Land clearers and tree firms running stand-on mini loaders need to pull roots, brush, logs and stones out of the ground and carry them off without carrying the soil too. They need a root grapple: a rake that hangs on the loader's attachment plate, with a hinged jaw that clamps the load against it. One operator couples it and works it outdoors, in wet, stony soil, with daily greasing.

The loader gives 200 bar and 30 to 55 l/min through two ISO 16028 flat-face couplings, 1/2 in body. Its plate is 584 mm wide and about 245 mm high. The plate's upper edge lifts the attachment under a 45° lip. Two locking pins, 368 mm apart and 60 mm behind the plate's face, need holes 22 mm fore and aft. These sizes must be confirmed on a loader before the first batch.

The maker builds loader attachments. It cuts, folds, machines, welds and paints steel, and buys from foundries, forges, heat treaters, platers, and hydraulic and rubber suppliers.

| Need | Target or limit |
|---|---|
| Yearly volume | 500 |
| Raked width, to cover the tracks | at least 780 mm |
| Overall width | at most 1,000 mm |
| Smallest piece the rake keeps back | 180 mm across |
| Opening at the points | at least 800 mm |
| Thinnest single branch held | 50 mm |
| Grip at the points, 200 bar | 10 kN half open, 7 kN anywhere |
| Full stroke, empty | 1 to 3 s |
| Raking backwards | 9.4 kN on any one tine |
| Clamping | whole grip on any one point |
| Carried load | 400 kg |
| Strength | no yield; aim for a margin of 1.5 |
| Hoses | reach the couplings at full dump |
| Mass | at most 150 kg |
| Works cost | at most €1,800; tooling at most €20,000 |

## Design

Positions are (x, z): x forward of the jaw's hinge, z above the floor, jaw open. y is measured from the middle.

**1. What loads it.** The carried load is 3.9 kN. A root caught on one tine gives 9.4 kN, and a jaw stalled with one point on a stone gives more still. These two cases size the steel.

**2. Six tines, five points between them.** Five tines over the minimum 780 mm leave gaps of (780 − 8)/4 − 8 = 185 mm, so a 180 mm piece falls through. Six tines at 173 mm pitch leave 165 mm and rake 873 mm. That bay also takes a cylinder between two jaw plates, with 22 mm left beside the pin's bolt head. The five jaw points come down in the gaps. At least 36 mm separates point and tine.

**3. Two cylinders behind the rake, pushing.** Cylinders in front could pull the jaw shut, but they would stand in the load and use only the rod side, 64% of the piston's area. With the same levers, the shut grip would drop from 8.1 to 5.2 kN. So each cylinder stands behind the rake and pushes up a tail behind the hinge. One large central cylinder could push as hard, but it would drive the outer points through the jaw's twist and take the bay needed for hoses. Two sit beside the side arms.

Bore 50 at 200 bar gives 1,963 mm² × 20 MPa = 39.3 kN each. With the points 696 mm from the hinge:

| Jaw | Cylinder's lever | Grip |
|---|---|---|
| Open | 146 mm | 16.5 kN |
| Half open | 131 mm | 14.7 kN |
| Shut | 72 mm | 8.1 kN |

Bore 40 would give 9.4 kN half open, which is too little. A stroke of 170 mm swings the jaw 79°. The pistons are the end stops.

**4. Hard plate where it meets stones.** With 16.5 kN on an arm's point, the section about 60 mm behind it is 31 mm deep: 16,500 × 52 / (10 × 31²/6) ≈ 535 MPa. S355 would need about 23 mm of thickness for the margin, and the mass limit rules that out. Arms, teeth and the jaw's ribs are 10 mm wear plate, 450 HB, which yields above 1,000 MPa. The ribs' tips see an estimated 330 MPa, where S355 would leave a margin of only 355/330 = 1.1. Cheeks, lugs and stays are 10 mm S355.

Tines are 8 mm wear plate. At 10 mm they would add 6.4 kg and take the finished grapple to about 155 kg. Even 16.5 kN square on a tine's point gives 16,500 × 16 / (8 × 18²/6) ≈ 610 MPa, 16 mm behind it: a margin of 1.6. Sideways they are weaker. Where the toe brace ends, 117 mm from the point, a tine yields at about 1,000 × (75 × 8²/6) / 117 = 6.8 kN, against 10.7 kN at 10 mm. The brief gives no sideways load, so a turn with the rake in the ground has to be tried.

**5. Tubes that run through.** Short tubes between tines would put a weld in bending at every joint. Instead one 60 × 60 × 8 square tube and one 42.4 × 4 round rail pass through the four inside tines and butt against the outer two. The jaw has two more square tubes. Set on their corners, they give plates two sloping faces to weld to.

With the whole grip on the middle tooth, the front tube sees 16.5 kN × 774 mm / 4 = 3.2 kNm, or 175 MPa, and 62 MPa of twist: together about 205 MPa, even without the ribs. Two ribs brace it to the rear tube. A 50 × 8 strip of 450 HB bar runs unbroken from arm to arm through the teeth, so neighbouring points share the load.

**6. Keeping soil out of the works.** A 5 mm guard closes each outer bay in front of its cylinder and ties the cylinder's lugs to tines and rail. A third covers the hoses in the middle bay. Five vee-shaped 6 mm toe braces steady the tines sideways and let soil through.

**7. The loader's plate.** The mount is one 8 mm S355 plate, bent to a 12 mm inside radius, with a lip above and a pierced flange below. Side ribs stand 590 mm apart, so the 584 mm plate has 6 mm of side play. The locking holes are slotted by the same 6 mm, to 22 × 28. Two stays join mount to beam, and a bar between their heels spreads the locking pins' pull.

**8. Pivots that survive welding.** Pins are 24.9 mm in 25 mm holes, each pair reamed in one pass after welding. Each hinge sleeve has 4.5 mm at either end for weld scatter. Two 2 mm shims leave 0.5 mm. Hardened, replaceable bushes take the hinge wear. A bolted keeper stops each pin from turning or walking out.

**9. Oil.** At 55 l/min the 0.67 l stroke would take 0.7 s, too fast. A 2 mm orifice passes about 26 l/min at 200 bar, so closing takes 1.5 s. It sits in the closing line. In the rod line it could raise the rod side to 200 × 1,963/1,257 = 312 bar, above the 250 bar rating. There is no relief valve on the grapple, which saves cost, so the loader's circuit must be set to 200 bar. That doesn't protect oil shut in by the loader's valve: a blow on the jaw can drive it past 250 bar and burst a part. Both lines need a relief valve on the cylinders' side of the orifice, opening between 200 and 250 bar; where it discharges has to be worked out, as the other line may be shut too.

**Making 500 a year**
- Cast tines or forged teeth would need patterns or dies within the €20,000. Flat plates need only jigs.
- Plates: laser cut, mostly 8 or 10 mm thick; windows 1 mm larger than their tubes; pivot holes cut small for reaming.
- Tubes and strip: sawn square from stock. Closed tubes have a 4 mm vent, shut by the last weld.
- Mount: laser cut, then press-braked; holes clear of the bends.
- Sleeves and rod-pin bosses: turned from S355, which welds readily.
- Pins: 42CrMo4, turned, induction hardened and ground; each welded to its keeper, then zinc plated with the journal masked.
- Weldments: MIG welded, wear plate preheated, then blasted and painted with bores masked.
- Bought: cylinders, hoses, tees, restrictor, couplers, clamp, bushes, shims, nipples and bolts.

**Assembly**
1. Weld the rake from the middle of the beam outward, while the torch still reaches: middle tines, stays, inner tines, lugs, rail, guards, outer tines. Each bay's toe brace goes in before the tine that closes it.
2. Weld up the mount and join it to the stays; add the foot bar.
3. Weld the jaw: teeth on the front tube, strip through them, ribs, rear tube, cheeks, arms, then sleeves on one mandrel.
4. Ream, blast and paint. Press in the bushes.
5. Fit tees, restrictor, leads and couplers.
6. Hang the jaw, shim it and pin it.
7. Pin in the cylinders with their hoses on, join the hoses to the tees from below, grease, bleed and leak-test.

**Check against the brief**
- Raked width: met, 873 mm. Overall: met, 902 mm over the hinge bolts.
- Piece kept back: met, 165 mm gaps.
- Opening: met, about 900 mm.
- Branch: met for one lying across the points, where the shut jaw stops within 25 mm of the tines in side view. One lying deeper is caged, not gripped, and one lying fore and aft can slip between the tines. Whether the buyer needs those gripped too is still to be asked; if so, the jaw must close deeper and the gaps must narrow.
- Grip: met, 14.7 kN half open, 8.1 kN at the weakest, shut.
- Stroke: 1.5 s closing and about 1.9 s opening by calculation; to be tested.
- Loader plate: width and pin pitch met as drawn, 590 mm for the 584 mm plate and 368 mm; height to be tried on a loader, and all the plate's sizes confirmed there before the first batch.
- Raking, clamping and carrying without yield: to be tested by proof load, watching ribs, guards and stays, and the tines in a turn.
- Margin of 1.5: missed in the mount, which is estimated at 330 MPa against 355. Thicker plate there would add mass. The mount must change to a steel such as S700MC: 700/330 = 2.1, which leaves room for an error in the estimate. It needs a wider bend than 12 mm, so the lip must sit higher for the loader's plate to fit under it. How much higher, and how far the stays' hooks and the hoses over them must follow, has to be worked out against a real loader's plate. The jaw's ribs, at the same stress, have 1,000/330 = 3.0. For lugs, cheeks, stays, guards, beam, rail, strip and pins the margin isn't shown; their stresses have to be worked out.
- Fatigue: the strip's weld toes will tire if the jaw is often stalled on one tooth. How many stalls they last must be calculated before release, and the strip or its welds changed if that is too few.
- Hose reach at full dump: to be tested.
- Mass: not shown to be within 150 kg. By estimate, the pieces come to 143.4 kg, weld metal to 3.5 kg (21 m of fillets at some 21 mm²), and paint, oil and branch hoses to 1.5 kg: together 148.4 kg. That leaves 1.6 kg for the relief valves and the mount's higher lip, which may not be enough. Once both are designed, any excess must come off other pieces. The first grapple must be weighed.
- Cost: not costed, neither the €1,800 a grapple nor the €20,000 of tooling; both need pricing before release. Flat laser-cut plate, stock tube, shared thicknesses and standard cylinders serve it.
- Volume: 500 a year suits jigs and batches.
- Wet soil and daily greasing: provided for; the weldments are painted, and each of the six pivots has a grease nipple.

**Open points, not yet in the model that follows**
- Relief valves: hold up its release.
- Stronger mount, with wider bends and a higher lip: holds up its release, and must be in place for the proof load and the trial on a loader.

design.py (build123d, millimetres) builds the pieces and their assembly, and ends with product, the parts list, where each made piece names the folder of its shop programs. Its other words: bodies: what moves as one, the first standing still; joins: how the copies of a body hold; joints: a tree, each at 0 in the pose drawn; holds_by: the pair that keeps a setting, or hand, or load; stops: copies that meet at the end of a range; loops: pins that close a linkage; cables: drawn only; order: each copy with the way it comes from, and how far; show: about six seconds of the product at work; stands: false if it is held, hung or bolted down; mounted: what a wall, door or bench holds; part_of: the larger machine; digs: goes into the ground; carries: the load of its use; yearly: how many are made in a year; spec: the ratings, loads, sizes and flows of such a product. Part 1 of 2:

FILE: design.py
"""Root rake grapple for a mini skid steer: a welded rake, a welded jaw and two oil cylinders."""
from collections import namedtuple
from math import acos, asin, atan2, cos, degrees, dist, radians, sin

from build123d import *


# Points are (x, z) in the side view, jaw open: x from the hinge, z from the floor. y is from the middle.
PLATE, TINE_T, MOUNT_T, SHEET, GUARD_T = 10, 8, 8, 6, 5  # the plate thicknesses
FIT_UP = 1  # a seat is this much larger than its tube, which lies against one side; the weld fills the rest
END_PLAY, EYE_PLAY = 4.5, 2.5  # each side of a sleeve, and of a cylinder's eye: room for the scatter of two weldments
SIDES = (-1, 1)

# Pivots
HINGE, ROD_PIN, BASE_PIN = (0, 668), (-138, 614), (-41, 157)
PIN_HOLE, PIN_D = 25, 24.9  # each pair of holes is reamed in one pass after welding; the pin is h11
PIN_HEAD, PIN_NOSE, PIN_CHAMFER = 4, 5, 1  # standing out of the keeper, and of the inner plate
PIN_TAPER = 1.5  # a side, along the nose
KEEPER_R, KEEPER_TIP_R, KEEPER_ARM, KEEPER_HOLE = 21, 12.5, 41, 25.2
KEEPER_TURN = {HINGE: -90, ROD_PIN: 36, BASE_PIN: -18}
BOLT_D, BOLT_L, BOLT_HOLE, WASHER_T = 10, 35, 11, 2
SLEEVE_D, SLEEVE_BORE, SLEEVE_CHAMFER = 50, 30, 1
BUSH_D, BUSH_L, BUSH_BORE, BUSH_SLIT, BUSH_TIGHT = 32, 20, 25.1, 2, 0.04  # DIN 1498, as it sits in its H8 seat
SEAT_L = BUSH_L + 4  # sunk, so that it runs on the hard part of the pin, behind a collar of grease
SHIM_D, SHIM_BORE, SHIM_T, SHIMS = 45, 25.5, 2, 2  # at each end of a sleeve; picked at assembly to leave 0.5 of play
BOSS_D, SPIGOT_D, BOSS_CHAMFER = 48, 38, 1
NIPPLE_D, NIPPLE_TURN = 6, 135

# Rake
TINE_PITCH = 173
TINE_Y = [(i - 2.5) * TINE_PITCH for i in range(6)]
BAY_Y = [y + TINE_PITCH / 2 for y in TINE_Y[:-1]]
BAY_W = TINE_PITCH - TINE_T
TINE_BACK = [(-4, 176), (-40, 682), (26, 783), (91, 250)]  # heel, shoulder, horn, throat
TINE_POINT = [(298, 23), (298, 14)]
TINE_BELLY, TINE_NOTCH = [(218, 0), (11, 131)], (16, 149)
HORN_R, POINT_R = 12, 3
TUBE, TUBE_R, TUBE_TURN = 60, 12, 45  # square tube of beam and jaw, set on its corner
TUBE_WALL, VENT_D, SEAT_R = 8, 4, 11.5
LIFTING_EYE_D = 32
BEAM, BEAM_L = (58, 180), 2 * TINE_Y[-1] - TINE_T
RAIL, RAIL_D, RAIL_WALL = (11, 540), 42.4, 4
BRACE_L, BRACE_DROP = 150, 3
BRACE_WEB, BRACE_TIP, BRACE_R = 30, 10, 15
GUARD_FOOT, GUARD_L = 37.3, 304.5
LUG_R = 29
LUG_ROOT_R, LUG_FRONT, LUG_HOOK = 56, 93, 14  # round the beam
STAY_Y, STAY_R = 225, 18
HOSE_GAP = 44
FOOT_BAR_W = 40
STAY_BACK = [(-102, 340), (-121, 254), (-75, 62), (15, 62)]  # crown, hook, heel, toe
STAY_FRONT = [(48, 127), (104, 183), (90, 231)]  # round the beam

# Mount: the common mini loader interface, for a 23 inch (584 mm) plate with two locking pins
MOUNT_W = 590  # between the side ribs
BEND_R = 1.5 * MOUNT_T  # inside; S355 takes no tighter bend
RIB_LAP = 2  # a side rib laps so far over the end of the mount, and leaves an outside corner for its weld
MOUNT_X, MOUNT_Z, MOUNT_RIDGE = -72, 5, 305  # front face, and where the flange and the lip would meet it
LIP_ANGLE, LIP_L, FLANGE_RISE = 45, 77, 4
SHOULDER_L, TONGUE_L, TONGUE_W, TONGUE_R = 50, 96, 420, 12  # from the front face
LOCK_L, LOCK_PITCH, LOCK_D, LOCK_SLOT = 68, 368, 22, 28  # slotted across for the side play of the plate
MOUNT_HEEL, MOUNT_TOP = (MOUNT_X, MOUNT_Z), (MOUNT_X, MOUNT_RIDGE)

# Jaw
FORK_Y, FORK_GAP = BAY_Y[-1], 72  # each fork, its cylinder and its lugs are centred in an outer bay
ARM_Y, CHEEK_Y = FORK_Y + (FORK_GAP + PLATE) / 2, FORK_Y - (FORK_GAP + PLATE) / 2
TOOTH_PITCH, RIB_Y = ARM_Y / 2, ARM_Y / 3
CROSS_TUBE_L = 2 * ARM_Y - PLATE
TAIL_R, TAIL_ARC = 45, (146, 300)
ARM_CROWN, ARM_POINT = (372, 926), [(680, 850), (675, 839)]
ARM_THROAT = [(389, 840), (53, 696), (43, 683)]
HUB_R, HUB_ARC = 38, (0, 245)  # round the sleeve
REAR_TUBE, FRONT_TUBE = (53, 783), (333, 882)
CHEEK_R, TIP_R = 8, 1.5
TOOTH_HEEL = 296  # under the front tube
TOOTH_HOOK = 327
RIB_TOP = [(61, 815), (220, 891), (327, 917)]
RIB_UNDER = [(322, 853), (200, 820), (72, 762)]
STRIP, STRIP_TURN, STRIP_W, STRIP_T = (603, 870), -20, 50, 8

# Cylinders, measured along their axis from the base pin
ROD_D, BARREL_D = 30, 60
BORE, STROKE, BAR, RATED_BAR = 50, 170, 200, 250  # working pressure, and the least rating of any oil part
CLOSED = dist(BASE_PIN, ROD_PIN)
LEAN = degrees(atan2(ROD_PIN[1] - BASE_PIN[1], ROD_PIN[0] - BASE_PIN[0]))
EYE_D, BASE_EYE_W, ROD_EYE_W = 40, FORK_GAP - 2 * EYE_PLAY, 40
BARREL_TO, ROD_PORT = 330, 282
BARREL_FROM, BASE_PORT = 29, 58
CHAMBER, PISTON_FROM, PISTON_TO, COLLAR_TO = 51, 66, 106, 120
PORT_D, PORT_FACE = 22, 40
BOSS_L = (FORK_GAP - ROD_EYE_W) / 2 - EYE_PLAY
TAIL, SPAN = dist(HINGE, ROD_PIN), dist(HINGE, BASE_PIN)
OPEN_ANGLE, SHUT_ANGLE = (degrees(acos((TAIL**2 + SPAN**2 - c**2) / (2 * TAIL * SPAN))) for c in (CLOSED, CLOSED + STROKE))
OPEN_LEAN, SHUT_LEAN = (degrees(acos((c**2 + SPAN**2 - TAIL**2) / (2 * c * SPAN))) for c in (CLOSED, CLOSED + STROKE))
SWING = SHUT_ANGLE - OPEN_ANGLE
BARREL_SWING = [OPEN_LEAN - degrees(asin(TAIL / SPAN)), OPEN_LEAN - SHUT_LEAN]

# Plumbing: a DN10 lead to each tee, and from there a DN6 branch to each cylinder; G studs and swivel nuts
Hose = namedtuple("Hose", "d bore way thread nut ferrule")  # way: the bore of its fittings; nut: across flats
BRANCH, LEAD = Hose(13.4, 6.4, 5, 13.16, 19, 20), Hose(17.2, 9.5, 8, 16.66, 22, 24)  # G 1/4 and G 3/8
WRAPPED_D = 16  # a branch hose (compact two-wire, 400 bar, bend radius 50) in its chafe sleeve
G_PITCH, G_GRIP, STUD_L = 1.337, 9, 12
NUT_L, FERRULE_L, HOSE_GRIP = 18, 30, 26
END_L, ELBOW_R = NUT_L + 5 + FERRULE_L, 17
ORIFICE_D, ORIFICE_L = 2, 4  # in the closing line: about 26 l/min, so that a stroke takes 1.5 to 2 s
TEE_AT = [(56, -16), (24, 16)]  # closing and opening line: from the mount, and y; behind the beam
TEE_RUN, TEE_SEAT, TEE_BRANCH, TEE_NUT_T, TEE_HOLE = 27, 20, 53, 6, 17.5
BRACKET_L, BRACKET_W, BRACKET_Z = 74, 68, 181
CLAMP_L, CLAMP_W, CLAMP_H, CLAMP_PITCH, CLAMP_GAP = 53, 30, 26, 29, 0.6  # twin clamp DIN 3015-3, group 2
CLAMP_PLATE, CLAMP_BOSS_D, CLAMP_BOLT_D, CLAMP_BOLT_L = 5, 14, 8, 35
CLAMP_UP, CLAMP_BACK = 245, GUARD_T / 2 + CLAMP_PLATE + CLAMP_H / 2  # on the hose guard, from the middle of the beam
LEAD_R, LEAD_RISE, LEAD_Y = 65, 305, 56  # the leads rise behind the hose guard; uncoupled, they hang over the rail
LEAD_BACK, LEAD_FRONT, LEAD_REST = 36, 32, 26  # off the guard's plane: going up, coming down, at the couplers
LEAD_TOP, LEAD_TIP, LEAD_STRAIGHT, LEAD_JOG = (525, 548), 140, 45, 100  # along the guard
BASE_HOSE = [((-50, 176, 174), (0.55, -1, -1))]  # points and headings of the far hose; its sag is the slack
ROD_HOSE = [((-17, 243, 308), (1, -0.5, -0.25)), ((-18, 153, 217), (-0.95, -0.2, -1))]  # over the stay, down behind the beam
COUPLER_L, PLUG_D, SOCKET_D = 62, 24.6, 38
CAP_L, CAP_WALL, CAP_FIT, TETHER_D = 14, 2, 0.97, 2.5


def polar(centre, radius, angle):
    return (centre[0] + radius * cos(radians(angle)), centre[1] + radius * sin(radians(angle)))


def place(point, y, turn=0, side=-1):
    """A frame at a point of the side view: x turned up by `turn`, z pointing to that side."""
    return Plane((point[0], y, point[1]), (cos(radians(turn)), 0, sin(radians(turn))), (0, side, 0)).location


def corners(sketch, *points):
    return [sketch.vertices().sort_by_distance((*p, 0))[0] for p in points]


def cut_tube_seat(*centres, room=1):
    """The tube bears on two faces; the play lies in front of it (1) or behind it (-1)."""
    with Locations(*[(x + room * FIT_UP * cos(radians(TUBE_TURN)), z) for x, z in centres]):
        RectangleRounded(TUBE + FIT_UP, TUBE + FIT_UP, SEAT_R, rotation=TUBE_TURN, mode=Mode.SUBTRACT)


def cut_round_seat(centre, d):
    """The play lies above the piece."""
    with Locations(polar(centre, FIT_UP / 2, 90)):
        Circle((d + FIT_UP) / 2, mode=Mode.SUBTRACT)


def teardrop(r1, r2, span):
    """Two circles along x, joined by their tangents."""
    a = degrees(acos((r1 - r2) / span))
    with BuildSketch() as drop:
        Circle(r1)
        with Locations((span, 0)):
            Circle(r2)
        Polygon(polar((0, 0), r1, a), polar((0, 0), r1, -a), polar((span, 0), r2, -a), polar((span, 0), r2, a), align=None)
    return drop.sketch


def bolt_at(pivot):
    return polar(pivot, KEEPER_ARM, KEEPER_TURN[pivot])


# ---- Rake

BEAM_FACE = polar(BEAM, TUBE / 2, TUBE_TURN - 90)  # carries the toe braces; the stays grip the other three faces


def tine_outline(hole):
    with BuildSketch() as outline:
        with BuildLine():
            Polyline(*TINE_BACK)
            TangentArc(TINE_BACK[-1], TINE_POINT[0], tangent=Vector(TINE_BACK[-1]) - Vector(TINE_BACK[-2]))
            Line(*TINE_POINT)
            ThreePointArc(TINE_POINT[1], *TINE_BELLY)
            ThreePointArc(TINE_BELLY[1], TINE_NOTCH, TINE_BACK[0])  # clears the base pin's keeper
        make_face()
        fillet(corners(outline, TINE_BACK[2]), HORN_R)
        fillet(corners(outline, *TINE_POINT), POINT_R)
        with Locations(HINGE):
            Circle(hole / 2, mode=Mode.SUBTRACT)
    return outline.sketch


def make_outer_tine():
    with BuildPart() as tine:
        with BuildSketch():
            add(tine_outline(PIN_HOLE))
            with Locations(bolt_at(HINGE)):
                Circle(BOLT_HOLE / 2, mode=Mode.SUBTRACT)
        extrude(amount=TINE_T / 2, both=True)
    return tine.part


def threaded_tine(hole):
    """Beam and rail pass through it."""
    with BuildPart() as tine:
        with BuildSketch():
            add(tine_outline(hole))
            cut_tube_seat(BEAM)
            cut_round_seat(RAIL, RAIL_D)
        extrude(amount=TINE_T / 2, both=True)
    return tine.part


def make_inner_tine():
    return threaded_tine(PIN_HOLE)


def make_middle_tine():
    """No pin reaches it; its hole takes a lifting shackle."""
    return threaded_tine(LIFTING_EYE_D)


def square_tube(length):
    with BuildPart() as tube:
        with BuildSketch():
            RectangleRounded(TUBE, TUBE, TUBE_R)
            offset(amount=-TUBE_WALL, mode=Mode.SUBTRACT)
        extrude(amount=length / 2, both=True)
        with Locations(Plane((-TUBE / 2, 0, TUBE), z_dir=(-1, 0, 0))):  # vent for welding, closed by the last weld
            Hole(VENT_D / 2, 2 * TUBE_WALL)
    return tube.part


def make_beam():
    return square_tube(BEAM_L)


def make_rail():
    with BuildPart() as rail:
        Cylinder(RAIL_D / 2, BEAM_L)
        Hole(RAIL_D / 2 - RAIL_WALL)
        with Locations(Plane.XZ.offset(RAIL_D / 2)):  # vent for welding, closed by the last weld
            Hole(VENT_D / 2, 2 * RAIL_WALL)
    return rail.part


def make_toe_brace():
    """Runs from the beam down both tines of a bay; the vee lets soil through."""
    half = BAY_W / 2
    with BuildPart() as brace:
        with BuildSketch() as outline:
            Polygon((0, half), (0, -half), (BRACE_L, -half), (BRACE_L, BRACE_TIP - half), (BRACE_WEB, 0),
                    (BRACE_L, half - BRACE_TIP), (BRACE_L, half), align=None)
            fillet(corners(outline, (BRACE_WEB, 0)), BRACE_R)
        extrude(amount=SHEET / 2, both=True)
    return brace.part


def make_guard():
    """Keeps the load off a cylinder, and ties its lugs to the tines and the rail."""
    with BuildPart() as guard:
        with BuildSketch():
            Rectangle(GUARD_L, BAY_W, align=(Align.MIN, Align.CENTER))
            with Locations((0, FIT_UP / 2)), GridLocations(0, FORK_GAP + PLATE, 1, 2):  # notches over the lugs
                Rectangle(2 * (LUG_ROOT_R - GUARD_FOOT + FIT_UP), PLATE + FIT_UP, mode=Mode.SUBTRACT)
        extrude(amount=GUARD_T / 2, both=True)
    return guard.part


def make_hose_guard():
    """Closes the middle bay in front of the tees and the leads."""
    with BuildPart() as guard:
        Box(GUARD_L, BAY_W, GUARD_T, align=(Align.MIN, Align.CENTER, Align.CENTER))
    return guard.part


def make_lug():
    """Slid onto the beam: it grips three faces and hooks round the bottom corner."""
    span = dist(BASE_PIN, BEAM)
    aim = degrees(atan2(BEAM[1] - BASE_PIN[1], BEAM[0] - BASE_PIN[0]))
    with BuildPart() as lug:
        with BuildSketch():
            with Locations(Location(BASE_PIN, aim)):
                add(teardrop(LUG_R, LUG_ROOT_R, span))
            split(bisect_by=Plane.YZ.offset(LUG_FRONT), keep=Keep.BOTTOM)
            cut_tube_seat(BEAM)
            with Locations(Location(polar(BEAM, LUG_HOOK, TUBE_TURN + 180), TUBE_TURN - 90)):  # open for the toe brace
                Rectangle(TUBE, TUBE / 2 + LUG_HOOK, align=(Align.MIN, Align.MIN), mode=Mode.SUBTRACT)
            with Locations(BASE_PIN):
                Circle(PIN_HOLE / 2, mode=Mode.SUBTRACT)
            with Locations(bolt_at(BASE_PIN)):
                Circle(BOLT_HOLE / 2, mode=Mode.SUBTRACT)
        extrude(amount=PLATE / 2, both=True)
    return lug.part


MOUNT_FACE = [polar(MOUNT_HEEL, TONGUE_L, 180 - FLANGE_RISE), MOUNT_HEEL, MOUNT_TOP, polar(MOUNT_TOP, LIP_L, 270 - LIP_ANGLE)]


def mount_section(thickness):
    with BuildSketch() as section:
        with BuildLine():
            FilletPolyline(*MOUNT_FACE, radius=BEND_R + MOUNT_T)
            offset(amount=thickness, side=Side.LEFT)
        make_face()
    return section.sketch


def mount_room():
    """The side view of the mount, with its pocket filled."""
    with BuildSketch() as room:
        Polygon(*MOUNT_FACE, align=None)
        fillet(corners(room, *MOUNT_FACE[1:3]), BEND_R + MOUNT_T)
    return room.sketch


def make_stay():
    """Ties the mount to the beam, and hooks over the lip to back it."""
    with BuildPart() as stay:
        with BuildSketch() as outline:
            Polygon(*STAY_BACK, *STAY_FRONT, align=None)
            fillet(corners(outline, *STAY_BACK[::3], STAY_FRONT[-1]), STAY_R)
            add(mount_room(), mode=Mode.SUBTRACT)
            cut_tube_seat(BEAM, BEAM_FACE)
            with Locations((MOUNT_X, polar(BASE_PIN, BASE_PORT, LEAN)[1])):  # the hose from the base port passes here
                SlotCenterToCenter(HOSE_GAP, HOSE_GAP, mode=Mode.SUBTRACT)
        extrude(amount=PLATE / 2, both=True)
    return stay.part


def make_foot_bar():
    """Stands on the mount from heel to heel of the stays, and spreads the pull of the locking pins."""
    with BuildPart() as bar:
        Box(FOOT_BAR_W, 2 * STAY_Y - PLATE, SHEET, align=(Align.MIN, Align.CENTER, Align.MIN))
    return bar.part


def make_mount_plate():
    flange = Plane(Pos(MOUNT_X, 0, MOUNT_Z) * Rot(0, FLANGE_RISE, 0))
    with BuildPart() as mount:
        with BuildSketch(Plane.XZ):
            add(mount_section(MOUNT_T))
        extrude(amount=MOUNT_W / 2, both=True)
        with BuildSketch(flange):  # it narrows to a tongue with two locking holes
            with Locations(*[(-SHOULDER_L - MOUNT_W / 2, s * (TONGUE_W + MOUNT_W) / 2) for s in SIDES]):
                RectangleRounded(MOUNT_W, MOUNT_W, TONGUE_R)
            with Locations(*[(-LOCK_L, s * LOCK_PITCH / 2) for s in SIDES]):
                SlotOverall(LOCK_SLOT, LOCK_D, rotation=90)
        extrude(amount=2 * MOUNT_T, both=True, mode=Mode.SUBTRACT)
    return mount.part


def make_side_rib():
    """Caps an end of the mount and centres the loader's plate; welded from outside, so that no bead lies in the pocket."""
    with BuildPart() as rib:
        with BuildSketch():
            add(mount_room())
            add(mount_section(MOUNT_T - RIB_LAP), mode=Mode.SUBTRACT)
            split(bisect_by=Plane.YZ.offset(MOUNT_X - SHOULDER_L))
        extrude(amount=MOUNT_T / 2, both=True)
    return rib.part


def make_tee_bracket():
    with BuildPart() as bracket:
        with BuildSketch() as outline:
            Rectangle(BRACKET_L, BRACKET_W, align=(Align.MIN, Align.CENTER))
            fillet(outline.vertices().group_by(Axis.X)[-1], SHEET)
            with Locations(*TEE_AT):
                Circle(TEE_HOLE / 2, mode=Mode.SUBTRACT)
        extrude(amount=SHEET)
    return bracket.part


# ---- Jaw

def arm_outline():
    tail = [polar(ROD_PIN, TAIL_R, a) for a in (TAIL_ARC[1], sum(TAIL_ARC) / 2, TAIL_ARC[0])]
    hub = [polar(HINGE, HUB_R, a) for a in (HUB_ARC[0], 270, HUB_ARC[1])]
    with BuildSketch() as outline:
        with BuildLine():
            ThreePointArc(*tail)
            ThreePointArc(tail[-1], ARM_CROWN, ARM_POINT[0])
            Line(*ARM_POINT)
            ThreePointArc(ARM_POINT[1], *ARM_THROAT[:2])
            ThreePointArc(*ARM_THROAT[1:], hub[0])
            ThreePointArc(*hub)
            Line(hub[-1], tail[0])
        make_face()
        fillet(corners(outline, *ARM_POINT), POINT_R)
        fillet(corners(outline, hub[-1]), PLATE)
        cut_round_seat(HINGE, SLEEVE_D)
        cut_round_seat(ROD_PIN, SPIGOT_D)
    return outline.sketch


def make_arm():
    with BuildPart() as arm:
        with BuildSketch():
            add(arm_outline())
            with Locations(bolt_at(ROD_PIN)):
                Circle(BOLT_HOLE / 2, mode=Mode.SUBTRACT)
        extrude(amount=PLATE / 2, both=True)
    return arm.part


def make_cheek():
    """The arm's tail again, ending flush with the rear tube, which lies in its slot."""
    end = polar(REAR_TUBE, TUBE / 2, TUBE_TURN)
    with BuildPart() as cheek:
        with BuildSketch() as outline:
            add(arm_outline())
            split(bisect_by=Plane((*end, 0), z_dir=polar((0, 0), 1, TUBE_TURN)), keep=Keep.BOTTOM)
            fillet(corners(outline, *[polar(end, TUBE, TUBE_TURN + s * 90) for s in SIDES]), CHEEK_R)
            cut_tube_seat(REAR_TUBE, end)
        extrude(amount=PLATE / 2, both=True)
    return cheek.part


def make_tooth():
    """The arm's point again, slid onto the front tube: it grips three faces and hooks over the ridge."""
    with BuildPart() as tooth:
        with BuildSketch() as outline:
            add(arm_outline())
            split(bisect_by=Plane.YZ.offset(TOOTH_HEEL))
            with Locations((TOOTH_HOOK, FRONT_TUBE[1] - TUBE_R)):
                Rectangle(TUBE, TUBE, align=(Align.MAX, Align.MIN), mode=Mode.SUBTRACT)
            cut_tube_seat(FRONT_TUBE, room=-1)
            fillet(corners(outline, (TOOTH_HOOK, ARM_CROWN[1]), (TOOTH_HOOK, RIB_TOP[-1][1]), (TOOTH_HEEL, FRONT_TUBE[1])), TIP_R)
            with Locations(polar(STRIP, FIT_UP / 2, STRIP_TURN - 90)):  # the tie strip passes through
                Rectangle(STRIP_W + FIT_UP, STRIP_T + FIT_UP, rotation=STRIP_TURN, mode=Mode.SUBTRACT)
        extrude(amount=PLATE / 2, both=True)
    return tooth.part


def make_rib():
    with BuildPart() as rib:
        with BuildSketch() as outline:
            with BuildLine():
                ThreePointArc(*RIB_TOP)
                Line(RIB_TOP[-1], RIB_UNDER[0])
                ThreePointArc(*RIB_UNDER)
                Line(RIB_UNDER[-1], RIB_TOP[0])
            make_face()
            cut_tube_seat(REAR_TUBE, room=-1)
            cut_tube_seat(FRONT_TUBE)
            fillet(corners(outline, *RIB_TOP[::2], *RIB_UNDER[::2]), TIP_R)
        extrude(amount=PLATE / 2, both=True)
    return rib.part


def make_cross_tube():
    return square_tube(CROSS_TUBE_L)


def make_tie_strip():
    """One length from arm to arm, through the teeth, so that no weld carries its bending."""
    with BuildPart() as strip:
        Box(STRIP_W, STRIP_T, CROSS_TUBE_L)
    return strip.part


SLEEVE_L = BAY_W - 2 * END_PLAY

def make_sleeve():
    """Both sleeves are welded in on one mandrel, whose collars set them along the hinge."""
    with BuildPart() as sleeve:
        Cylinder(SLEEVE_D / 2, SLEEVE_L)
        with Locations(Plane.XY.offset(SLEEVE_L / 2), Plane.YX.offset(SLEEVE_L / 2)):  # H8 seats for the bushes
            CounterBoreHole(SLEEVE_BORE / 2, BUSH_D / 2, SEAT_L)
        chamfer([e for e in sleeve.edges().filter_by(GeomType.CIRCLE) if abs(e.center().Z) > SLEEVE_L / 2 - 1], SLEEVE_CHAMFER)
        with Locations(Plane.YZ.offset(SLEEVE_D / 2)):  # M6 for the grease nipple
            Hole(NIPPLE_D / 2, SLEEVE_D / 2)
    return sleeve.part


def make_boss():
    """Its spigot goes through an arm or a cheek, and its body fills the fork beside the rod's eye."""
    with BuildPart() as boss:
        with BuildSketch():
            Circle(SPIGOT_D / 2)
        extrude(amount=PLATE)
        with BuildSketch():
            Circle(BOSS_D / 2)
        extrude(amount=-BOSS_L)
        rims = boss.edges().filter_by(GeomType.CIRCLE).group_by(Axis.Z)
        chamfer(rims[0] + rims[-1], BOSS_CHAMFER)
        Hole(PIN_HOLE / 2)
    return boss.part


# ---- Pins: z = 0 is the face that the keeper lies on

HINGE_GRIP, FORK_GRIP = TINE_PITCH + TINE_T, FORK_GAP + 2 * PLATE

def pin(grip):
    with BuildPart() as rod:
        with BuildSketch(Plane.XY.offset(SHEET + PIN_HEAD)):
            Circle(PIN_D / 2)
        extrude(amount=-(PIN_HEAD + SHEET + grip + PIN_NOSE))
        chamfer(rod.edges().sort_by(Axis.Z)[-1], PIN_CHAMFER)
        chamfer(rod.edges().sort_by(Axis.Z)[0], PIN_TAPER, PIN_NOSE, reference=rod.faces().sort_by(Axis.Z)[0])
    return rod.part


def make_hinge_pin():
    return pin(HINGE_GRIP)


def make_cylinder_pin():
    return pin(FORK_GRIP)


def make_keeper():
    with BuildPart() as keeper:
        with BuildSketch():
            add(teardrop(KEEPER_R, KEEPER_TIP_R, KEEPER_ARM))
            Circle(KEEPER_HOLE / 2, mode=Mode.SUBTRACT)
            with Locations((KEEPER_ARM, 0)):
                Circle(BOLT_HOLE / 2, mode=Mode.SUBTRACT)
        extrude(amount=SHEET)
    return keeper.part


# ---- Bought parts

UP = (Align.CENTER, Align.CENTER, Align.MIN)


def hexagon(flats, height, z=0):
    """A hexagon with its corners turned off."""
    with BuildPart() as nut:
        with BuildSketch(Plane.XY.offset(z)):
            RegularPolygon(flats / 2, 6, major_radius=False)
        extrude(amount=height)
        r, c = flats / 2, flats / 16
        add(turned((0, z), (r, z), (1.16 * r, z + c), (1.16 * r, z + height - c), (r, z + height), (0, z + height)), mode=Mode.INTERSECT)
    return nut.part


def turned(*profile):
    """A solid about z from (radius, z) points."""
    with BuildPart() as solid:
        with BuildSketch(Plane.XZ):
            Polygon(*profile, align=None)
        revolve(axis=Axis.Z)
    return solid.part


def hex_bolt(d, length, flats, head):
    with BuildPart() as bolt:
        add(hexagon(flats, head))
        add(turned((0, 0), (d / 2, 0), (d / 2, 0.6 - length), (d / 2 - 0.6, -length), (0, -length)))
    return bolt.part


def make_bolt():
    return hex_bolt(BOLT_D, BOLT_L, 16, 6.4)


def make_washer():
    return turned((5.25, 0), (10, 0), (10, WASHER_T), (5.25, WASHER_T))


def make_lock_nut():
    with BuildPart() as nut:
        add(hexagon(16, 8.4))
        add(turned((0, 8.4), (7.5, 8.4), (7.5, 10.3), (6.4, 11.4), (0, 11.4)))
        Hole(BOLT_D / 2)
    return nut.part


def make_bush():
    """Slit along its unloaded side, where the grease runs in."""
    r, o = BUSH_BORE / 2, (BUSH_D + BUSH_TIGHT) / 2
    with BuildPart() as bush:
        add(turned((r, 0), (o - 0.6, 0), (o, 2), (o, BUSH_L - 2), (o - 0.6, BUSH_L), (r, BUSH_L)))
        Box(o, BUSH_SLIT, BUSH_L, align=(Align.MIN, Align.CENTER, Align.MIN), mode=Mode.SUBTRACT)
    return bush.part


def make_shim():
    return turned((SHIM_BORE / 2, 0), (SHIM_D / 2, 0), (SHIM_D / 2, SHIM_T), (SHIM_BORE / 2, SHIM_T))


def make_grease_nipple():
    """DIN 71412 A."""
    r = NIPPLE_D / 2
    with BuildPart() as nipple:
        with BuildSketch():
            RegularPolygon(3.5, 6, major_radius=False, rotation=30)
        extrude(amount=3)
        add(turned((0, 3), (1.25, 3), (1.25, -5.5), (r - 0.6, -5.5), (r, -4.9), (r, 3), (2.45, 4.4), (2.45, 5.8), (3.25, 6.8), (3.25, 7.9),
                   (1.6, 10.5), (1, 10.5), (1, 10), (0, 10)))
        Cylinder(1.25, 3, align=UP, mode=Mode.SUBTRACT)
        with Locations((0, 0, 9.6)):
            Sphere(0.9)  # the ball that closes it
    return nipple.part


def eye(width):
    """A cylinder's cross tube on its neck, tapped for a grease nipple."""
    with BuildPart() as tube:
        Cylinder(EYE_D / 2, width)
        with Locations(Plane.YZ):
            Cylinder(ROD_D / 2, BARREL_FROM, align=UP)
        Hole(PIN_HOLE / 2 + 0.1)
        with Locations(Plane.YZ.offset(-EYE_D / 2)):
            Hole(NIPPLE_D / 2, EYE_D / 2)
    return tube.part


def make_cylinder_barrel():
    """Along x from the base pin; the ports face -z."""
    r, gland = BARREL_D / 2, COLLAR_TO + STROKE
    with BuildPart() as barrel:
        add(eye(BASE_EYE_W))
        with Locations(*[(x, 0, 0) for x in (BASE_PORT, ROD_PORT)]):
            Cylinder(PORT_D / 2, PORT_FACE, rotation=(180, 0, 0), align=UP)
            Cylinder(BRANCH.thread / 2, PORT_FACE + STUD_L, rotation=(180, 0, 0), align=UP)
        with Locations(Plane.YZ):
            add(turned((0, BARREL_FROM), (r - 2, BARREL_FROM), (r, BARREL_FROM + 2), (r, BARREL_TO - 7), (r - 1, BARREL_TO - 6),
                       (r, BARREL_TO - 5), (r, BARREL_TO - 1), (r - 1, BARREL_TO), (0, BARREL_TO)))
            add(turned((0, CHAMBER), (BORE / 2, CHAMBER), (BORE / 2, gland), (ROD_D / 2 + 0.05, gland),
                       (ROD_D / 2 + 0.05, BARREL_TO), (0, BARREL_TO)), mode=Mode.SUBTRACT)
        with Locations(*[(x, 0, -PORT_FACE) for x in (BASE_PORT, ROD_PORT)]):
            Hole(BRANCH.way / 2, r)
    return barrel.part


def make_cylinder_rod():
    """Rod with piston nut, piston and stop collar, drawn in."""
    r, p = ROD_D / 2, BORE / 2 - 0.05  # piston seal, rod seal and wiper are part of the unit
    with BuildPart() as rod:
        with Locations(Plane.YZ):
            add(turned((0, CHAMBER), (r, CHAMBER), (r, PISTON_FROM), (p, PISTON_FROM), (p, PISTON_TO), (r + 4, PISTON_TO),
                       (r + 4, COLLAR_TO), (r, COLLAR_TO), (r, CLOSED - BARREL_FROM), (0, CLOSED - BARREL_FROM)))
        with Locations(Location((CLOSED, 0), 180)):
            add(eye(ROD_EYE_W))
    return rod.part


def swivel_nut(hose):
    with BuildPart() as nut:
        add(hexagon(hose.nut, NUT_L))
        Hole(hose.thread / 2, G_GRIP)
        Hole(hose.way / 2)
    return nut.part


def ferrule(hose):
    """Crimped in two rings; the hose enters at z = FERRULE_L."""
    r, floor = hose.ferrule / 2, FERRULE_L - HOSE_GRIP
    rings = [p for z in (9, 19) for p in ((r, z), (r - 0.6, z + 1), (r - 0.6, z + 3), (r, z + 4))]
    return turned((hose.way / 2, 0), (r - 1, 0), (r, 1), *rings, (r, FERRULE_L), (hose.d / 2, FERRULE_L), (hose.d / 2, floor), (hose.way / 2, floor))


def straight_end(hose):
    r, neck = hose.ferrule / 2 - 2, END_L - FERRULE_L
    with BuildPart() as end:
        add(swivel_nut(hose))
        add(turned((hose.way / 2, NUT_L), (r, NUT_L), (r, neck), (hose.way / 2, neck)))
        with Locations((0, 0, neck)):
            add(ferrule(hose))
    return end.part


def make_hose_end():
    return straight_end(BRANCH)


def make_lead_end():
    return straight_end(LEAD)


def make_hose_elbow():
    with BuildPart() as end:
        add(swivel_nut(BRANCH))
        with BuildSketch(Plane.XY.offset(NUT_L)):
            Circle(BRANCH.way)
            Circle(BRANCH.way / 2, mode=Mode.SUBTRACT)
        revolve(axis=Axis((ELBOW_R, 0, NUT_L), (0, 1, 0)), revolution_arc=90)
        with Locations(Plane((ELBOW_R, 0, NUT_L + ELBOW_R), z_dir=(1, 0, 0))):
            add(ferrule(BRANCH))
    return end.part


def make_restrictor():
    """An adapter, nut to stud, with a fixed orifice."""
    r, way, top = LEAD.thread / 2, LEAD.way / 2, NUT_L + STUD_L
    with BuildPart() as adapter:
        add(swivel_nut(LEAD))
        add(turned((ORIFICE_D / 2, NUT_L), (r, NUT_L), (r, top), (way, top), (way, NUT_L + ORIFICE_L), (ORIFICE_D / 2, NUT_L + ORIFICE_L)))
    return adapter.part


def make_tee():
    """Bulkhead tee: the branch hoses leave along y, the lead goes up through the bracket."""
    with BuildPart() as tee:
        Box(TEE_SEAT, 2 * (TEE_RUN - STUD_L), TEE_SEAT)
        Cylinder(BRANCH.thread / 2, 2 * TEE_RUN, rotation=(90, 0, 0))
        Cylinder(LEAD.thread / 2, TEE_BRANCH, align=UP)
        add(hexagon(LEAD.nut, TEE_NUT_T, TEE_SEAT - TEE_NUT_T))
        Cylinder(BRANCH.way / 2, 2 * TEE_RUN, rotation=(90, 0, 0), mode=Mode.SUBTRACT)
        Cylinder(LEAD.way / 2, TEE_BRANCH, align=UP, mode=Mode.SUBTRACT)
    return tee.part


def make_tee_nut():
    with BuildPart() as nut:
        add(hexagon(LEAD.nut, TEE_NUT_T))
        Hole(LEAD.thread / 2)
    return nut.part


def lead_hose(line):
    """From its tee up through the clamp, across over the rail and down in front of it."""
    s, top, inside = SIDES[line], LEAD_TOP[line], END_L - HOSE_GRIP
    start, above, rest = (LEADS[line] * Pos(0, 0, inside)).position, CLAMP_UP + LEAD_STRAIGHT, LEAD_TIP + END_L + LEAD_STRAIGHT
    route = [(CLAMP_UP - LEAD_STRAIGHT, s * CLAMP_PITCH / 2, CLAMP_BACK), (above, s * CLAMP_PITCH / 2, CLAMP_BACK),
             (above + LEAD_JOG, s * LEAD_Y, LEAD_BACK), (top, s * LEAD_Y, LEAD_BACK), (top, -s * LEAD_Y, -LEAD_FRONT),
             (rest + LEAD_JOG, -s * LEAD_Y, -LEAD_FRONT), (rest, -s * LEAD_Y, -LEAD_REST), (LEAD_TIP + inside, -s * LEAD_Y, -LEAD_REST)]
    with BuildPart() as hose:
        with BuildLine() as path:
            FilletPolyline(start, (start.X, start.Y, LEAD_RISE), *[(GUARDS * Pos(p)).position for p in route], radius=LEAD_R)
        with BuildSketch(Plane(start)):
            Circle(LEAD.d / 2)
            Circle(LEAD.bore / 2, mode=Mode.SUBTRACT)
        sweep(path=path.line)
    return hose.part


def make_closing_hose():
    return lead_hose(0)


def make_opening_hose():
    return lead_hose(1)


def make_clamp_base():
    with BuildPart() as base:
        Box(CLAMP_W, CLAMP_L, CLAMP_PLATE, align=UP)
        Cylinder(CLAMP_BOSS_D / 2, 2 * CLAMP_PLATE, align=UP)
        Hole(CLAMP_BOLT_D / 2)
    return base.part


def make_clamp_half():
    with BuildPart() as half:
        Box(CLAMP_W, CLAMP_L, (CLAMP_H - CLAMP_GAP) / 2, align=UP)
        with Locations(*[(0, s * CLAMP_PITCH / 2, CLAMP_H / 2) for s in SIDES]):
            Cylinder(LEAD.d / 2, CLAMP_W, rotation=(0, 90, 0), mode=Mode.SUBTRACT)
        with Locations(Plane.YX):
            CounterBoreHole(CLAMP_BOLT_D / 2 + 0.5, CLAMP_BOSS_D / 2 + 0.2, CLAMP_PLATE + 1)
    return half.part


def make_clamp_cover():
    with BuildPart() as cover:
        Box(CLAMP_W, CLAMP_L, CLAMP_PLATE, align=UP)
        Hole(CLAMP_BOLT_D / 2 + 0.5)
    return cover.part


def make_clamp_bolt():
    return hex_bolt(CLAMP_BOLT_D, CLAMP_BOLT_L, 13, 5.3)


def coupler(*nose):
    """ISO 16028 flat-face coupler, size 12.5, with its adapter to a G 3/8 stud."""
    with BuildPart() as half:
        add(hexagon(30, 16, STUD_L - G_GRIP))
        add(turned((0, -G_GRIP), (LEAD.thread / 2, -G_GRIP), (LEAD.thread / 2, 19), *nose))
        Hole(LEAD.way / 2)
    return half.part


def make_coupler_plug():
    r = PLUG_D / 2
    return coupler((15, 19), (15, 38), (r, 40), (r, 44), (11, 45), (11, 48), (r, 49), (r, COUPLER_L), (0, COUPLER_L))


def make_coupler_socket():
    r, mouth = SOCKET_D / 2, PLUG_D / 2 + 0.1
    return coupler((15, 19), (15, 32), (r, 34), (r, COUPLER_L), (mouth, COUPLER_L), (mouth, COUPLER_L - 3), (0, COUPLER_L - 3))


def dust_cap(d):
    """Stretched over a coupler, whose face lies at z = 0."""
    r, o = CAP_FIT * d / 2, d / 2 + CAP_WALL
    return turned((0, 0), (r, 0), (r, CAP_WALL - CAP_L), (o, CAP_WALL - CAP_L), (o, CAP_WALL - 1), (o - 1, CAP_WALL), (0, CAP_WALL))


def make_plug_cap():
    return dust_cap(PLUG_D)


def make_socket_cap():
    return dust_cap(SOCKET_D)


# ---- Places

FLIP = Rot(180, 0, 0)
PIVOTS = [(p, s) for p in (HINGE, ROD_PIN, BASE_PIN) for s in SIDES]
KEEPERS = [place(p, s * (TINE_Y[-1] + TINE_T / 2 if p == HINGE else ARM_Y + PLATE / 2), KEEPER_TURN[p], s) for p, s in PIVOTS]
SLEEVES = [place(HINGE, s * FORK_Y, NIPPLE_TURN) for s in SIDES]
SLEEVE_ENDS = [place(HINGE, s * FORK_Y + k * SLEEVE_L / 2, NIPPLE_TURN, k) for s in SIDES for k in SIDES]
CYLINDERS = [place(BASE_PIN, s * FORK_Y, LEAN, s) for s in SIDES]
PORT_RIM = PORT_FACE + STUD_L - G_GRIP
ELBOWS = [place(polar(BASE_PIN, ROD_PORT, LEAN), s * (FORK_Y - PORT_RIM), -90, -s) for s in SIDES]
BASE_ENDS = [c * Pos(BASE_PORT, 0, -PORT_RIM) * FLIP for c in CYLINDERS]
GUARD_TURN = degrees(atan2(RAIL[1] - BEAM[1], RAIL[0] - BEAM[0]))
GUARDS = Pos(BEAM[0], 0, BEAM[1]) * Rot(0, -GUARD_TURN, 0)  # their plane: x from the beam to the rail, z to the rear
CLAMP = GUARDS * Pos(CLAMP_UP, 0, CLAMP_BACK)  # between the two leads
FOOT_BAR_AT = Pos(MOUNT_X, 0, STAY_BACK[2][1])
BRACKET = Pos(MOUNT_X, 0, BRACKET_Z)
TEE_PLACES = [BRACKET * Pos(x, y, -TEE_SEAT) for x, y in TEE_AT]
TEE_ENDS = [tee * place((0, 0), s * (TEE_RUN - G_GRIP), 0, s) for tee in TEE_PLACES for s in SIDES]
TEE_TOPS = [tee * Pos(0, 0, TEE_BRANCH - G_GRIP) for tee in TEE_PLACES]
LEADS = [TEE_TOPS[0] * Pos(0, 0, NUT_L + STUD_L - G_GRIP), TEE_TOPS[1]]  # the closing lead sits on the restrictor
LEAD_TIPS = [GUARDS * Pos(LEAD_TIP, -s * LEAD_Y, -LEAD_REST) * Rot(0, 90, 0) for s in SIDES]
BRACE_FOOT = polar(BEAM_FACE, BRACE_DROP, TUBE_TURN + 180)

if __name__ == "__main__":
    outer_tine, inner_tine, brace, guard, lug = make_outer_tine(), make_inner_tine(), make_toe_brace(), make_guard(), make_lug()
    stay, side_rib, arm, cheek, rib, tooth = make_stay(), make_side_rib(), make_arm(), make_cheek(), make_rib(), make_tooth()
    middle_tine, cross_tube, sleeve, boss, bush, shim = make_middle_tine(), make_cross_tube(), make_sleeve(), make_boss(), make_bush(), make_shim()
    hinge_pin, cylinder_pin, keeper = make_hinge_pin(), make_cylinder_pin(), make_keeper()
    bolt, washer, lock_nut, nipple = make_bolt(), make_washer(), make_lock_nut(), make_grease_nipple()
    barrel, rod, hose_end, elbow = make_cylinder_barrel(), make_cylinder_rod(), make_hose_end(), make_hose_elbow()
    tee, tee_nut, lead_end, clamp_half = make_tee(), make_tee_nut(), make_lead_end(), make_clamp_half()
    assembly = Compound(children=[
        *[place((0, 0), y) * outer_tine for y in TINE_Y[::5]],  # Outer tine
        *[place((0, 0), y) * inner_tine for y in TINE_Y[1:5:3]],  # Inner tine
        *[place((0, 0), y) * middle_tine for y in TINE_Y[2:4]],  # Middle tine
        place(BEAM, 0, TUBE_TURN) * make_beam(),  # Beam-1
        place(RAIL, 0) * make_rail(),  # Rail-1
        *[place(BRACE_FOOT, y, TUBE_TURN - 90) * Rot(90, 0, 0) * brace for y in BAY_Y],  # Toe brace
        *[GUARDS * Pos(GUARD_FOOT, s * FORK_Y) * guard for s in SIDES],  # Guard
        GUARDS * Pos(GUARD_FOOT, 0) * make_hose_guard(),  # Hose guard-1
        *[place((0, 0), s * y) * lug for s in SIDES for y in (ARM_Y, CHEEK_Y)],  # Lug
        *[place((0, 0), s * STAY_Y) * stay for s in SIDES],  # Stay
        Location() * make_mount_plate(),  # Mount plate-1
        *[place((0, 0), s * (MOUNT_W + MOUNT_T) / 2) * side_rib for s in SIDES],  # Side rib
        FOOT_BAR_AT * make_foot_bar(),  # Foot bar-1
        BRACKET * make_tee_bracket(),  # Tee bracket-1
        *[place((0, 0), s * ARM_Y) * arm for s in SIDES],  # Arm
        *[place((0, 0), s * CHEEK_Y) * cheek for s in SIDES],  # Cheek
        *[place(p, 0, TUBE_TURN) * cross_tube for p in (REAR_TUBE, FRONT_TUBE)],  # Cross tube
        *[place((0, 0), s * RIB_Y) * rib for s in SIDES],  # Rib
        *[place((0, 0), i * TOOTH_PITCH) * tooth for i in (-1, 0, 1)],  # Tooth
        place(STRIP, 0, STRIP_TURN) * make_tie_strip(),  # Tie strip-1
        *[at * sleeve for at in SLEEVES],  # Sleeve
        *[place(ROD_PIN, s * (FORK_Y + k * FORK_GAP / 2), 0, s * k) * boss for s in SIDES for k in (1, -1)],  # Boss
        *[at * Pos(0, 0, -SEAT_L) * bush for at in SLEEVE_ENDS],  # Bush
        *[at * Pos(0, 0, i * SHIM_T) * shim for at in SLEEVE_ENDS for i in range(SHIMS)],  # Shim
        *[at * hinge_pin for at in KEEPERS[:2]],  # Hinge pin
        *[at * cylinder_pin for at in KEEPERS[2:]],  # Cylinder pin
        *[at * keeper for at in KEEPERS],  # Keeper
        *[at * Pos(KEEPER_ARM, 0, SHEET) * washer for at in KEEPERS],  # Washer
        *[at * Pos(KEEPER_ARM, 0, SHEET + WASHER_T) * bolt for at in KEEPERS],  # Bolt
        *[at * Pos(KEEPER_ARM, 0, -TINE_T if i < 2 else -PLATE) * FLIP * lock_nut for i, at in enumerate(KEEPERS)],  # Lock nut
        *[at * barrel for at in CYLINDERS],  # Cylinder barrel
        *[at * rod for at in CYLINDERS],  # Cylinder rod
        *[at * Pos(SLEEVE_D / 2, 0, 0) * Rot(0, 90, 0) * nipple for at in SLEEVES],  # Grease nipple
        *[at * Pos(CLOSED + EYE_D / 2, 0, 0) * Rot(0, 90, 0) * nipple for at in CYLINDERS],  # Grease nipple
        *[at * Pos(-EYE_D / 2, 0, 0) * Rot(0, -90, 0) * nipple for at in CYLINDERS],  # Grease nipple
        *[at * elbow for at in ELBOWS],  # Hose elbow
        *[at * hose_end for at in BASE_ENDS + TEE_ENDS],  # Hose end
        *[at * lead_end for at in LEADS + LEAD_TIPS],  # Lead end
        *[at * tee for at in TEE_PLACES],  # Tee
        *[at * Pos(0, 0, TEE_SEAT + SHEET) * tee_nut for at in TEE_PLACES],  # Tee nut
        TEE_TOPS[0] * make_restrictor(),  # Restrictor-1
        Location() * make_closing_hose(),  # Closing hose-1
        Location() * make_opening_hose(),  # Opening hose-1
        LEAD_TIPS[0] * FLIP * make_coupler_plug(),  # Coupler plug-1
        LEAD_TIPS[1] * FLIP * make_coupler_socket(),  # Coupler socket-1
        LEAD_TIPS[0] * FLIP * Pos(0, 0, COUPLER_L) * make_plug_cap(),  # Plug cap-1
        LEAD_TIPS[1] * FLIP * Pos(0, 0, COUPLER_L) * make_socket_cap(),  # Socket cap-1
        CLAMP * Pos(0, 0, -CLAMP_H / 2 - CLAMP_PLATE) * make_clamp_base(),  # Clamp base-1
        *[at * Pos(0, 0, -CLAMP_H / 2) * clamp_half for at in (CLAMP, CLAMP * FLIP)],  # Clamp half
        CLAMP * Pos(0, 0, CLAMP_H / 2) * make_clamp_cover(),  # Clamp cover-1

        CLAMP * Pos(0, 0, CLAMP_H / 2 + CLAMP_PLATE) * make_clamp_bolt(),  # Clamp bolt-1
    ])


def copies(name, *numbers):
    return [f"{name}-{n}" for n in numbers]


def made(folder, material, finish):
    return {"folder": folder, "material": material, "finish": finish}


def thread(male, start, end, d, pitch=G_PITCH):
    return {"male": male, "d": d, "pitch": pitch, "from": start, "to": end}


def fitting(name, grams, *threads):
    return {"bought": name, "material": "zinc steel", "finish": "zinc steel", "grams": grams, "threads": list(threads)}


def nut_thread(hose):
    return thread(False, [0, 0, 0], [0, 0, G_GRIP], hose.thread)


def xyz(point, y=0):
    return [point[0], y, point[1]]


def way(angle, length=1):
    return xyz(polar((0, 0), length, angle))


def mouth(body, end, sense=1):
    """Where a hose leaves (1) or enters (-1) a straight hose end."""
    return [body, (end * Pos(0, 0, END_L - 1)).position, Plane(end).z_dir * sense]


def passing(route, side):
    return [["rake", [x, side * y, z], [u, side * v, w]] for (x, y, z), (u, v, w) in route]

def tether(tip, d):
    """A dust cap's loop, from its side to the coupler's hexagon."""
    out = Plane(tip).y_dir * (-1 if tip.position.Y > 0 else 1)
    return {"d": TETHER_D, "finish": "black rubber", "through": [
        ["rake", (tip * Pos(0, 0, CAP_L / 2 - COUPLER_L)).position + out * (d / 2 + CAP_WALL), out],
        ["rake", (tip * Pos(0, 0, -STUD_L)).position + out * 15, -out]]}


WEAR, S355, PIN_STEEL = "wear steel 450 HB", "structural steel S355", "alloy steel 42CrMo4"
GREY, ORANGE, ZINC = "#222c36 paint", "#ee5a08 paint", "zinc steel"
CYLINDER = f"hydraulic cylinder {BORE}/{ROD_D} x {STROKE}, cross tube ends for {PIN_HOLE} mm pins, {RATED_BAR} bar"
HOSE = {"bought": f"compact two-wire hydraulic hose DN10, abrasion cover, 330 bar, bend radius {LEAD_R}", "material": "rubber NBR with wire braid",
        "finish": "black rubber", "grams": 430, "flexible": True}
CAP = {"material": "TPU", "finish": "black rubber", "grams": 10}
TWIN_CLAMP = f"twin clamp DIN 3015-3, group 2, {LEAD.d} mm"
STUD_THREAD = thread(True, [0, 0, -G_GRIP], [0, 0, 0], LEAD.thread)
TINES = ["Outer tine-1", "Inner tine-1", *copies("Middle tine", 1, 2), "Inner tine-2", "Outer tine-2"]
POINTS = ["Arm-1", *copies("Tooth", 1, 2, 3), "Arm-2"]
PINS = copies("Hinge pin", 1, 2) + copies("Cylinder pin", 1, 2, 3, 4)
HANDS = [(1, -1, "near"), (2, 1, "far")]  # copy number, side, name
LEAD_HOSES = ["Closing hose-1", "Opening hose-1"]
AXIS, REARWARD = way(LEAN), way(GUARD_TURN + 90)
FROM_BELOW = [[[0, 0, -250]], [[0, 0, -60], [35, 0, 0], [0, 0, -190]]]  # to each tee, past the foot bar
WELDS = [  # MIG fillets
    *[(tine, member) for tine in TINES for member in ("Beam-1", "Rail-1")],
    *[(f"Toe brace-{i + 1}", other) for i in range(5) for other in ("Beam-1", *TINES[i:i + 2])],
    *[("Guard-1", other) for other in (*TINES[:2], "Lug-1", "Lug-2", "Beam-1", "Rail-1")],
    *[("Guard-2", other) for other in (*TINES[4:], "Lug-3", "Lug-4", "Beam-1", "Rail-1")],
    *[("Hose guard-1", other) for other in (*TINES[2:4], "Clamp base-1", "Beam-1", "Rail-1")],
    *[(plate, "Beam-1") for plate in copies("Lug", 1, 2, 3, 4) + copies("Stay", 1, 2)],
    *[(plate, "Mount plate-1") for plate in copies("Stay", 1, 2) + copies("Side rib", 1, 2) + ["Tee bracket-1", "Foot bar-1"]],
    *[(stay, "Foot bar-1") for stay in copies("Stay", 1, 2)],
    *[(plate, tube) for plate in copies("Arm", 1, 2) + copies("Rib", 1, 2) for tube in copies("Cross tube", 1, 2)],
    *[(cheek, "Cross tube-1") for cheek in copies("Cheek", 1, 2)], *[(tooth, "Cross tube-2") for tooth in POINTS[1:4]],
    *[("Tie strip-1", point) for point in POINTS],
    *[(f"Sleeve-{n}", f"{plate}-{n}") for n in (1, 2) for plate in ("Arm", "Cheek")],
    *zip(copies("Boss", 1, 2, 3, 4), ("Arm-1", "Cheek-1", "Arm-2", "Cheek-2")),
    *zip(PINS, copies("Keeper", *range(1, 7))),  # on the outer side only
]


def put(what, side, travel):
    return {"put": what if isinstance(what, list) else [what], "from": side, "travel": travel}


def pin_up(k):
    """Pin k of PINS gets its keeper, goes in from its side and is bolted."""
    s = PIVOTS[k - 1][1]
    return [{"group": f"pin {k}", "steps": [{"put": [PINS[k - 1]]}, put(f"Keeper-{k}", [0, s, 0], 20)]},
            put(f"@pin {k}", [0, s, 0], 250), put(f"Washer-{k}", [0, s, 0], 70), put(f"Bolt-{k}", [0, s, 0], 100),
            {"put": [f"Lock nut-{k}"], "path": [[0, -20 * s, 0], [-200, 0, 0] if k < 3 else [0, 0, 200 if k < 5 else -120]]}]


product = {
    "name": "Root rake grapple for a mini skid steer",
    "yearly": 500,
    "pieces": {
        "Outer tine": made("outer_tine", WEAR, GREY),
        "Inner tine": made("inner_tine", WEAR, GREY),
        "Middle tine": made("middle_tine", WEAR, GREY),
        "Beam": made("beam", S355, GREY),
        "Rail": made("rail", S355, GREY),
        "Toe brace": made("toe_brace", S355, GREY),
        "Guard": made("guard", S355, GREY),
        "Hose guard": made("hose_guard", S355, GREY),
        "Lug": made("lug", S355, GREY),
        "Stay": made("stay", S355, GREY),
        "Mount plate": made("mount_plate", S355, GREY),
        "Foot bar": made("foot_bar", S355, GREY),
        "Side rib": made("side_rib", S355, GREY),
        "Tee bracket": made("tee_bracket", S355, GREY),
        "Arm": made("arm", WEAR, ORANGE),
        "Cheek": made("cheek", S355, ORANGE),
        "Cross tube": made("cross_tube", S355, ORANGE),
        "Rib": made("rib", WEAR, ORANGE),
        "Tooth": made("tooth", WEAR, ORANGE),
        "Tie strip": made("tie_strip", WEAR, ORANGE),
        "Sleeve": made("sleeve", S355, ORANGE),
        "Boss": made("boss", S355, ORANGE),
        "Hinge pin": made("hinge_pin", PIN_STEEL, ZINC),
        "Cylinder pin": made("cylinder_pin", PIN_STEEL, ZINC),
        "Keeper": made("keeper", S355, ZINC),
        "Bolt": {"bought": f"ISO4017 M{BOLT_D}x{BOLT_L}", "finish": ZINC},
        "Washer": {"bought": f"ISO7089 M{BOLT_D}", "finish": ZINC},
        "Lock nut": {"bought": f"ISO10511 M{BOLT_D}", "finish": ZINC},
        "Bush": {"bought": f"tension bush DIN 1498, {PIN_HOLE} x {BUSH_D} x {BUSH_L}", "material": "spring steel, hardened",
                 "finish": "blackened steel", "grams": 58},
        "Shim": fitting(f"pin shim {PIN_HOLE} x {SHIM_D} x {SHIM_T}", 17),
        "Grease nipple": fitting("grease nipple M6, DIN 71412 A, straight", 3.1, thread(True, [0, 0, -5.5], [0, 0, 0], NIPPLE_D, 1)),
        "Cylinder barrel": {"bought": CYLINDER, "material": "steel", "finish": "black paint", "grams": 3400, "threads": [
            *[thread(True, [x, 0, -PORT_FACE], [x, 0, -PORT_FACE - STUD_L], BRANCH.thread) for x in (BASE_PORT, ROD_PORT)],
            thread(False, [-EYE_D / 2, 0, 0], [-PIN_HOLE / 2, 0, 0], NIPPLE_D, 1)]},
        "Cylinder rod": {"bought": CYLINDER, "material": "steel, nitrided", "finish": "blackened steel", "grams": 2900, "threads": [
            thread(False, [CLOSED + EYE_D / 2, 0, 0], [CLOSED + PIN_HOLE / 2, 0, 0], NIPPLE_D, 1)]},
        "Hose elbow": fitting("crimped hose end DN6, 90 degrees, G 1/4 swivel, 400 bar", 85, nut_thread(BRANCH)),
        "Hose end": fitting("crimped hose end DN6, straight, G 1/4 swivel, 400 bar", 77, nut_thread(BRANCH)),
        "Lead end": fitting("crimped hose end DN10, straight, G 3/8 swivel, 330 bar", 100, nut_thread(LEAD)),
        "Tee": fitting("hydraulic bulkhead tee G 1/4, G 1/4, G 3/8, 400 bar", 165, thread(True, [0, 0, TEE_SEAT], [0, 0, TEE_BRANCH], LEAD.thread),
                       *[thread(True, [0, s * (TEE_RUN - STUD_L), 0], [0, s * TEE_RUN, 0], BRANCH.thread) for s in SIDES]),
        "Tee nut": fitting("bulkhead nut G 3/8", 9, thread(False, [0, 0, 0], [0, 0, TEE_NUT_T], LEAD.thread)),
        "Restrictor": fitting(f"restrictor adapter G 3/8 swivel to stud, orifice {ORIFICE_D} mm, 400 bar", 57, nut_thread(LEAD),
                              thread(True, [0, 0, NUT_L], [0, 0, NUT_L + STUD_L], LEAD.thread)),
        "Closing hose": HOSE,
        "Opening hose": HOSE,
        "Coupler plug": fitting("flat-face coupler plug ISO 16028 size 12.5, 250 bar, with G 3/8 adapter", 230, STUD_THREAD),
        "Coupler socket": fitting("flat-face coupler socket ISO 16028 size 12.5, 250 bar, with G 3/8 adapter", 380, STUD_THREAD),
        "Plug cap": {"bought": "tethered dust cap for an ISO 16028 plug, size 12.5", **CAP},
        "Socket cap": {"bought": "tethered dust cap for an ISO 16028 socket, size 12.5", **CAP},
        "Clamp base": {"bought": f"weld plate for {TWIN_CLAMP}", "material": "mild steel S235", "finish": GREY, "grams": 64,
                       "threads": [thread(False, [0, 0, 0], [0, 0, 2 * CLAMP_PLATE], CLAMP_BOLT_D, 1.25)]},
        "Clamp half": {"bought": f"body half of {TWIN_CLAMP}", "material": "PP", "finish": "black plastic", "grams": 10},
        "Clamp cover": fitting(f"cover plate for {TWIN_CLAMP}", 45),
        "Clamp bolt": {"bought": f"ISO4017 M{CLAMP_BOLT_D}x{CLAMP_BOLT_L}", "finish": ZINC},
    },
    "bodies": {
        "rake": TINES,
        "jaw": [*POINTS, "Tie strip-1", *[c for name in ("Cheek", "Cross tube", "Rib", "Sleeve", "Grease nipple", "Cylinder pin") for c in copies(name, 1, 2)],
                *[c for name in ("Boss", "Bush") for c in copies(name, 1, 2, 3, 4)],
                *[c for name in ("Keeper", "Washer", "Bolt", "Lock nut") for c in copies(name, 3, 4)]],
        **{f"{hand} barrel": [f"Cylinder barrel-{n}", f"Grease nipple-{n + 4}", f"Hose elbow-{n}", f"Hose end-{n}"] for n, s, hand in HANDS},
        **{f"{hand} rod": [f"Cylinder rod-{n}", f"Grease nipple-{n + 2}"] for n, s, hand in HANDS},
    },
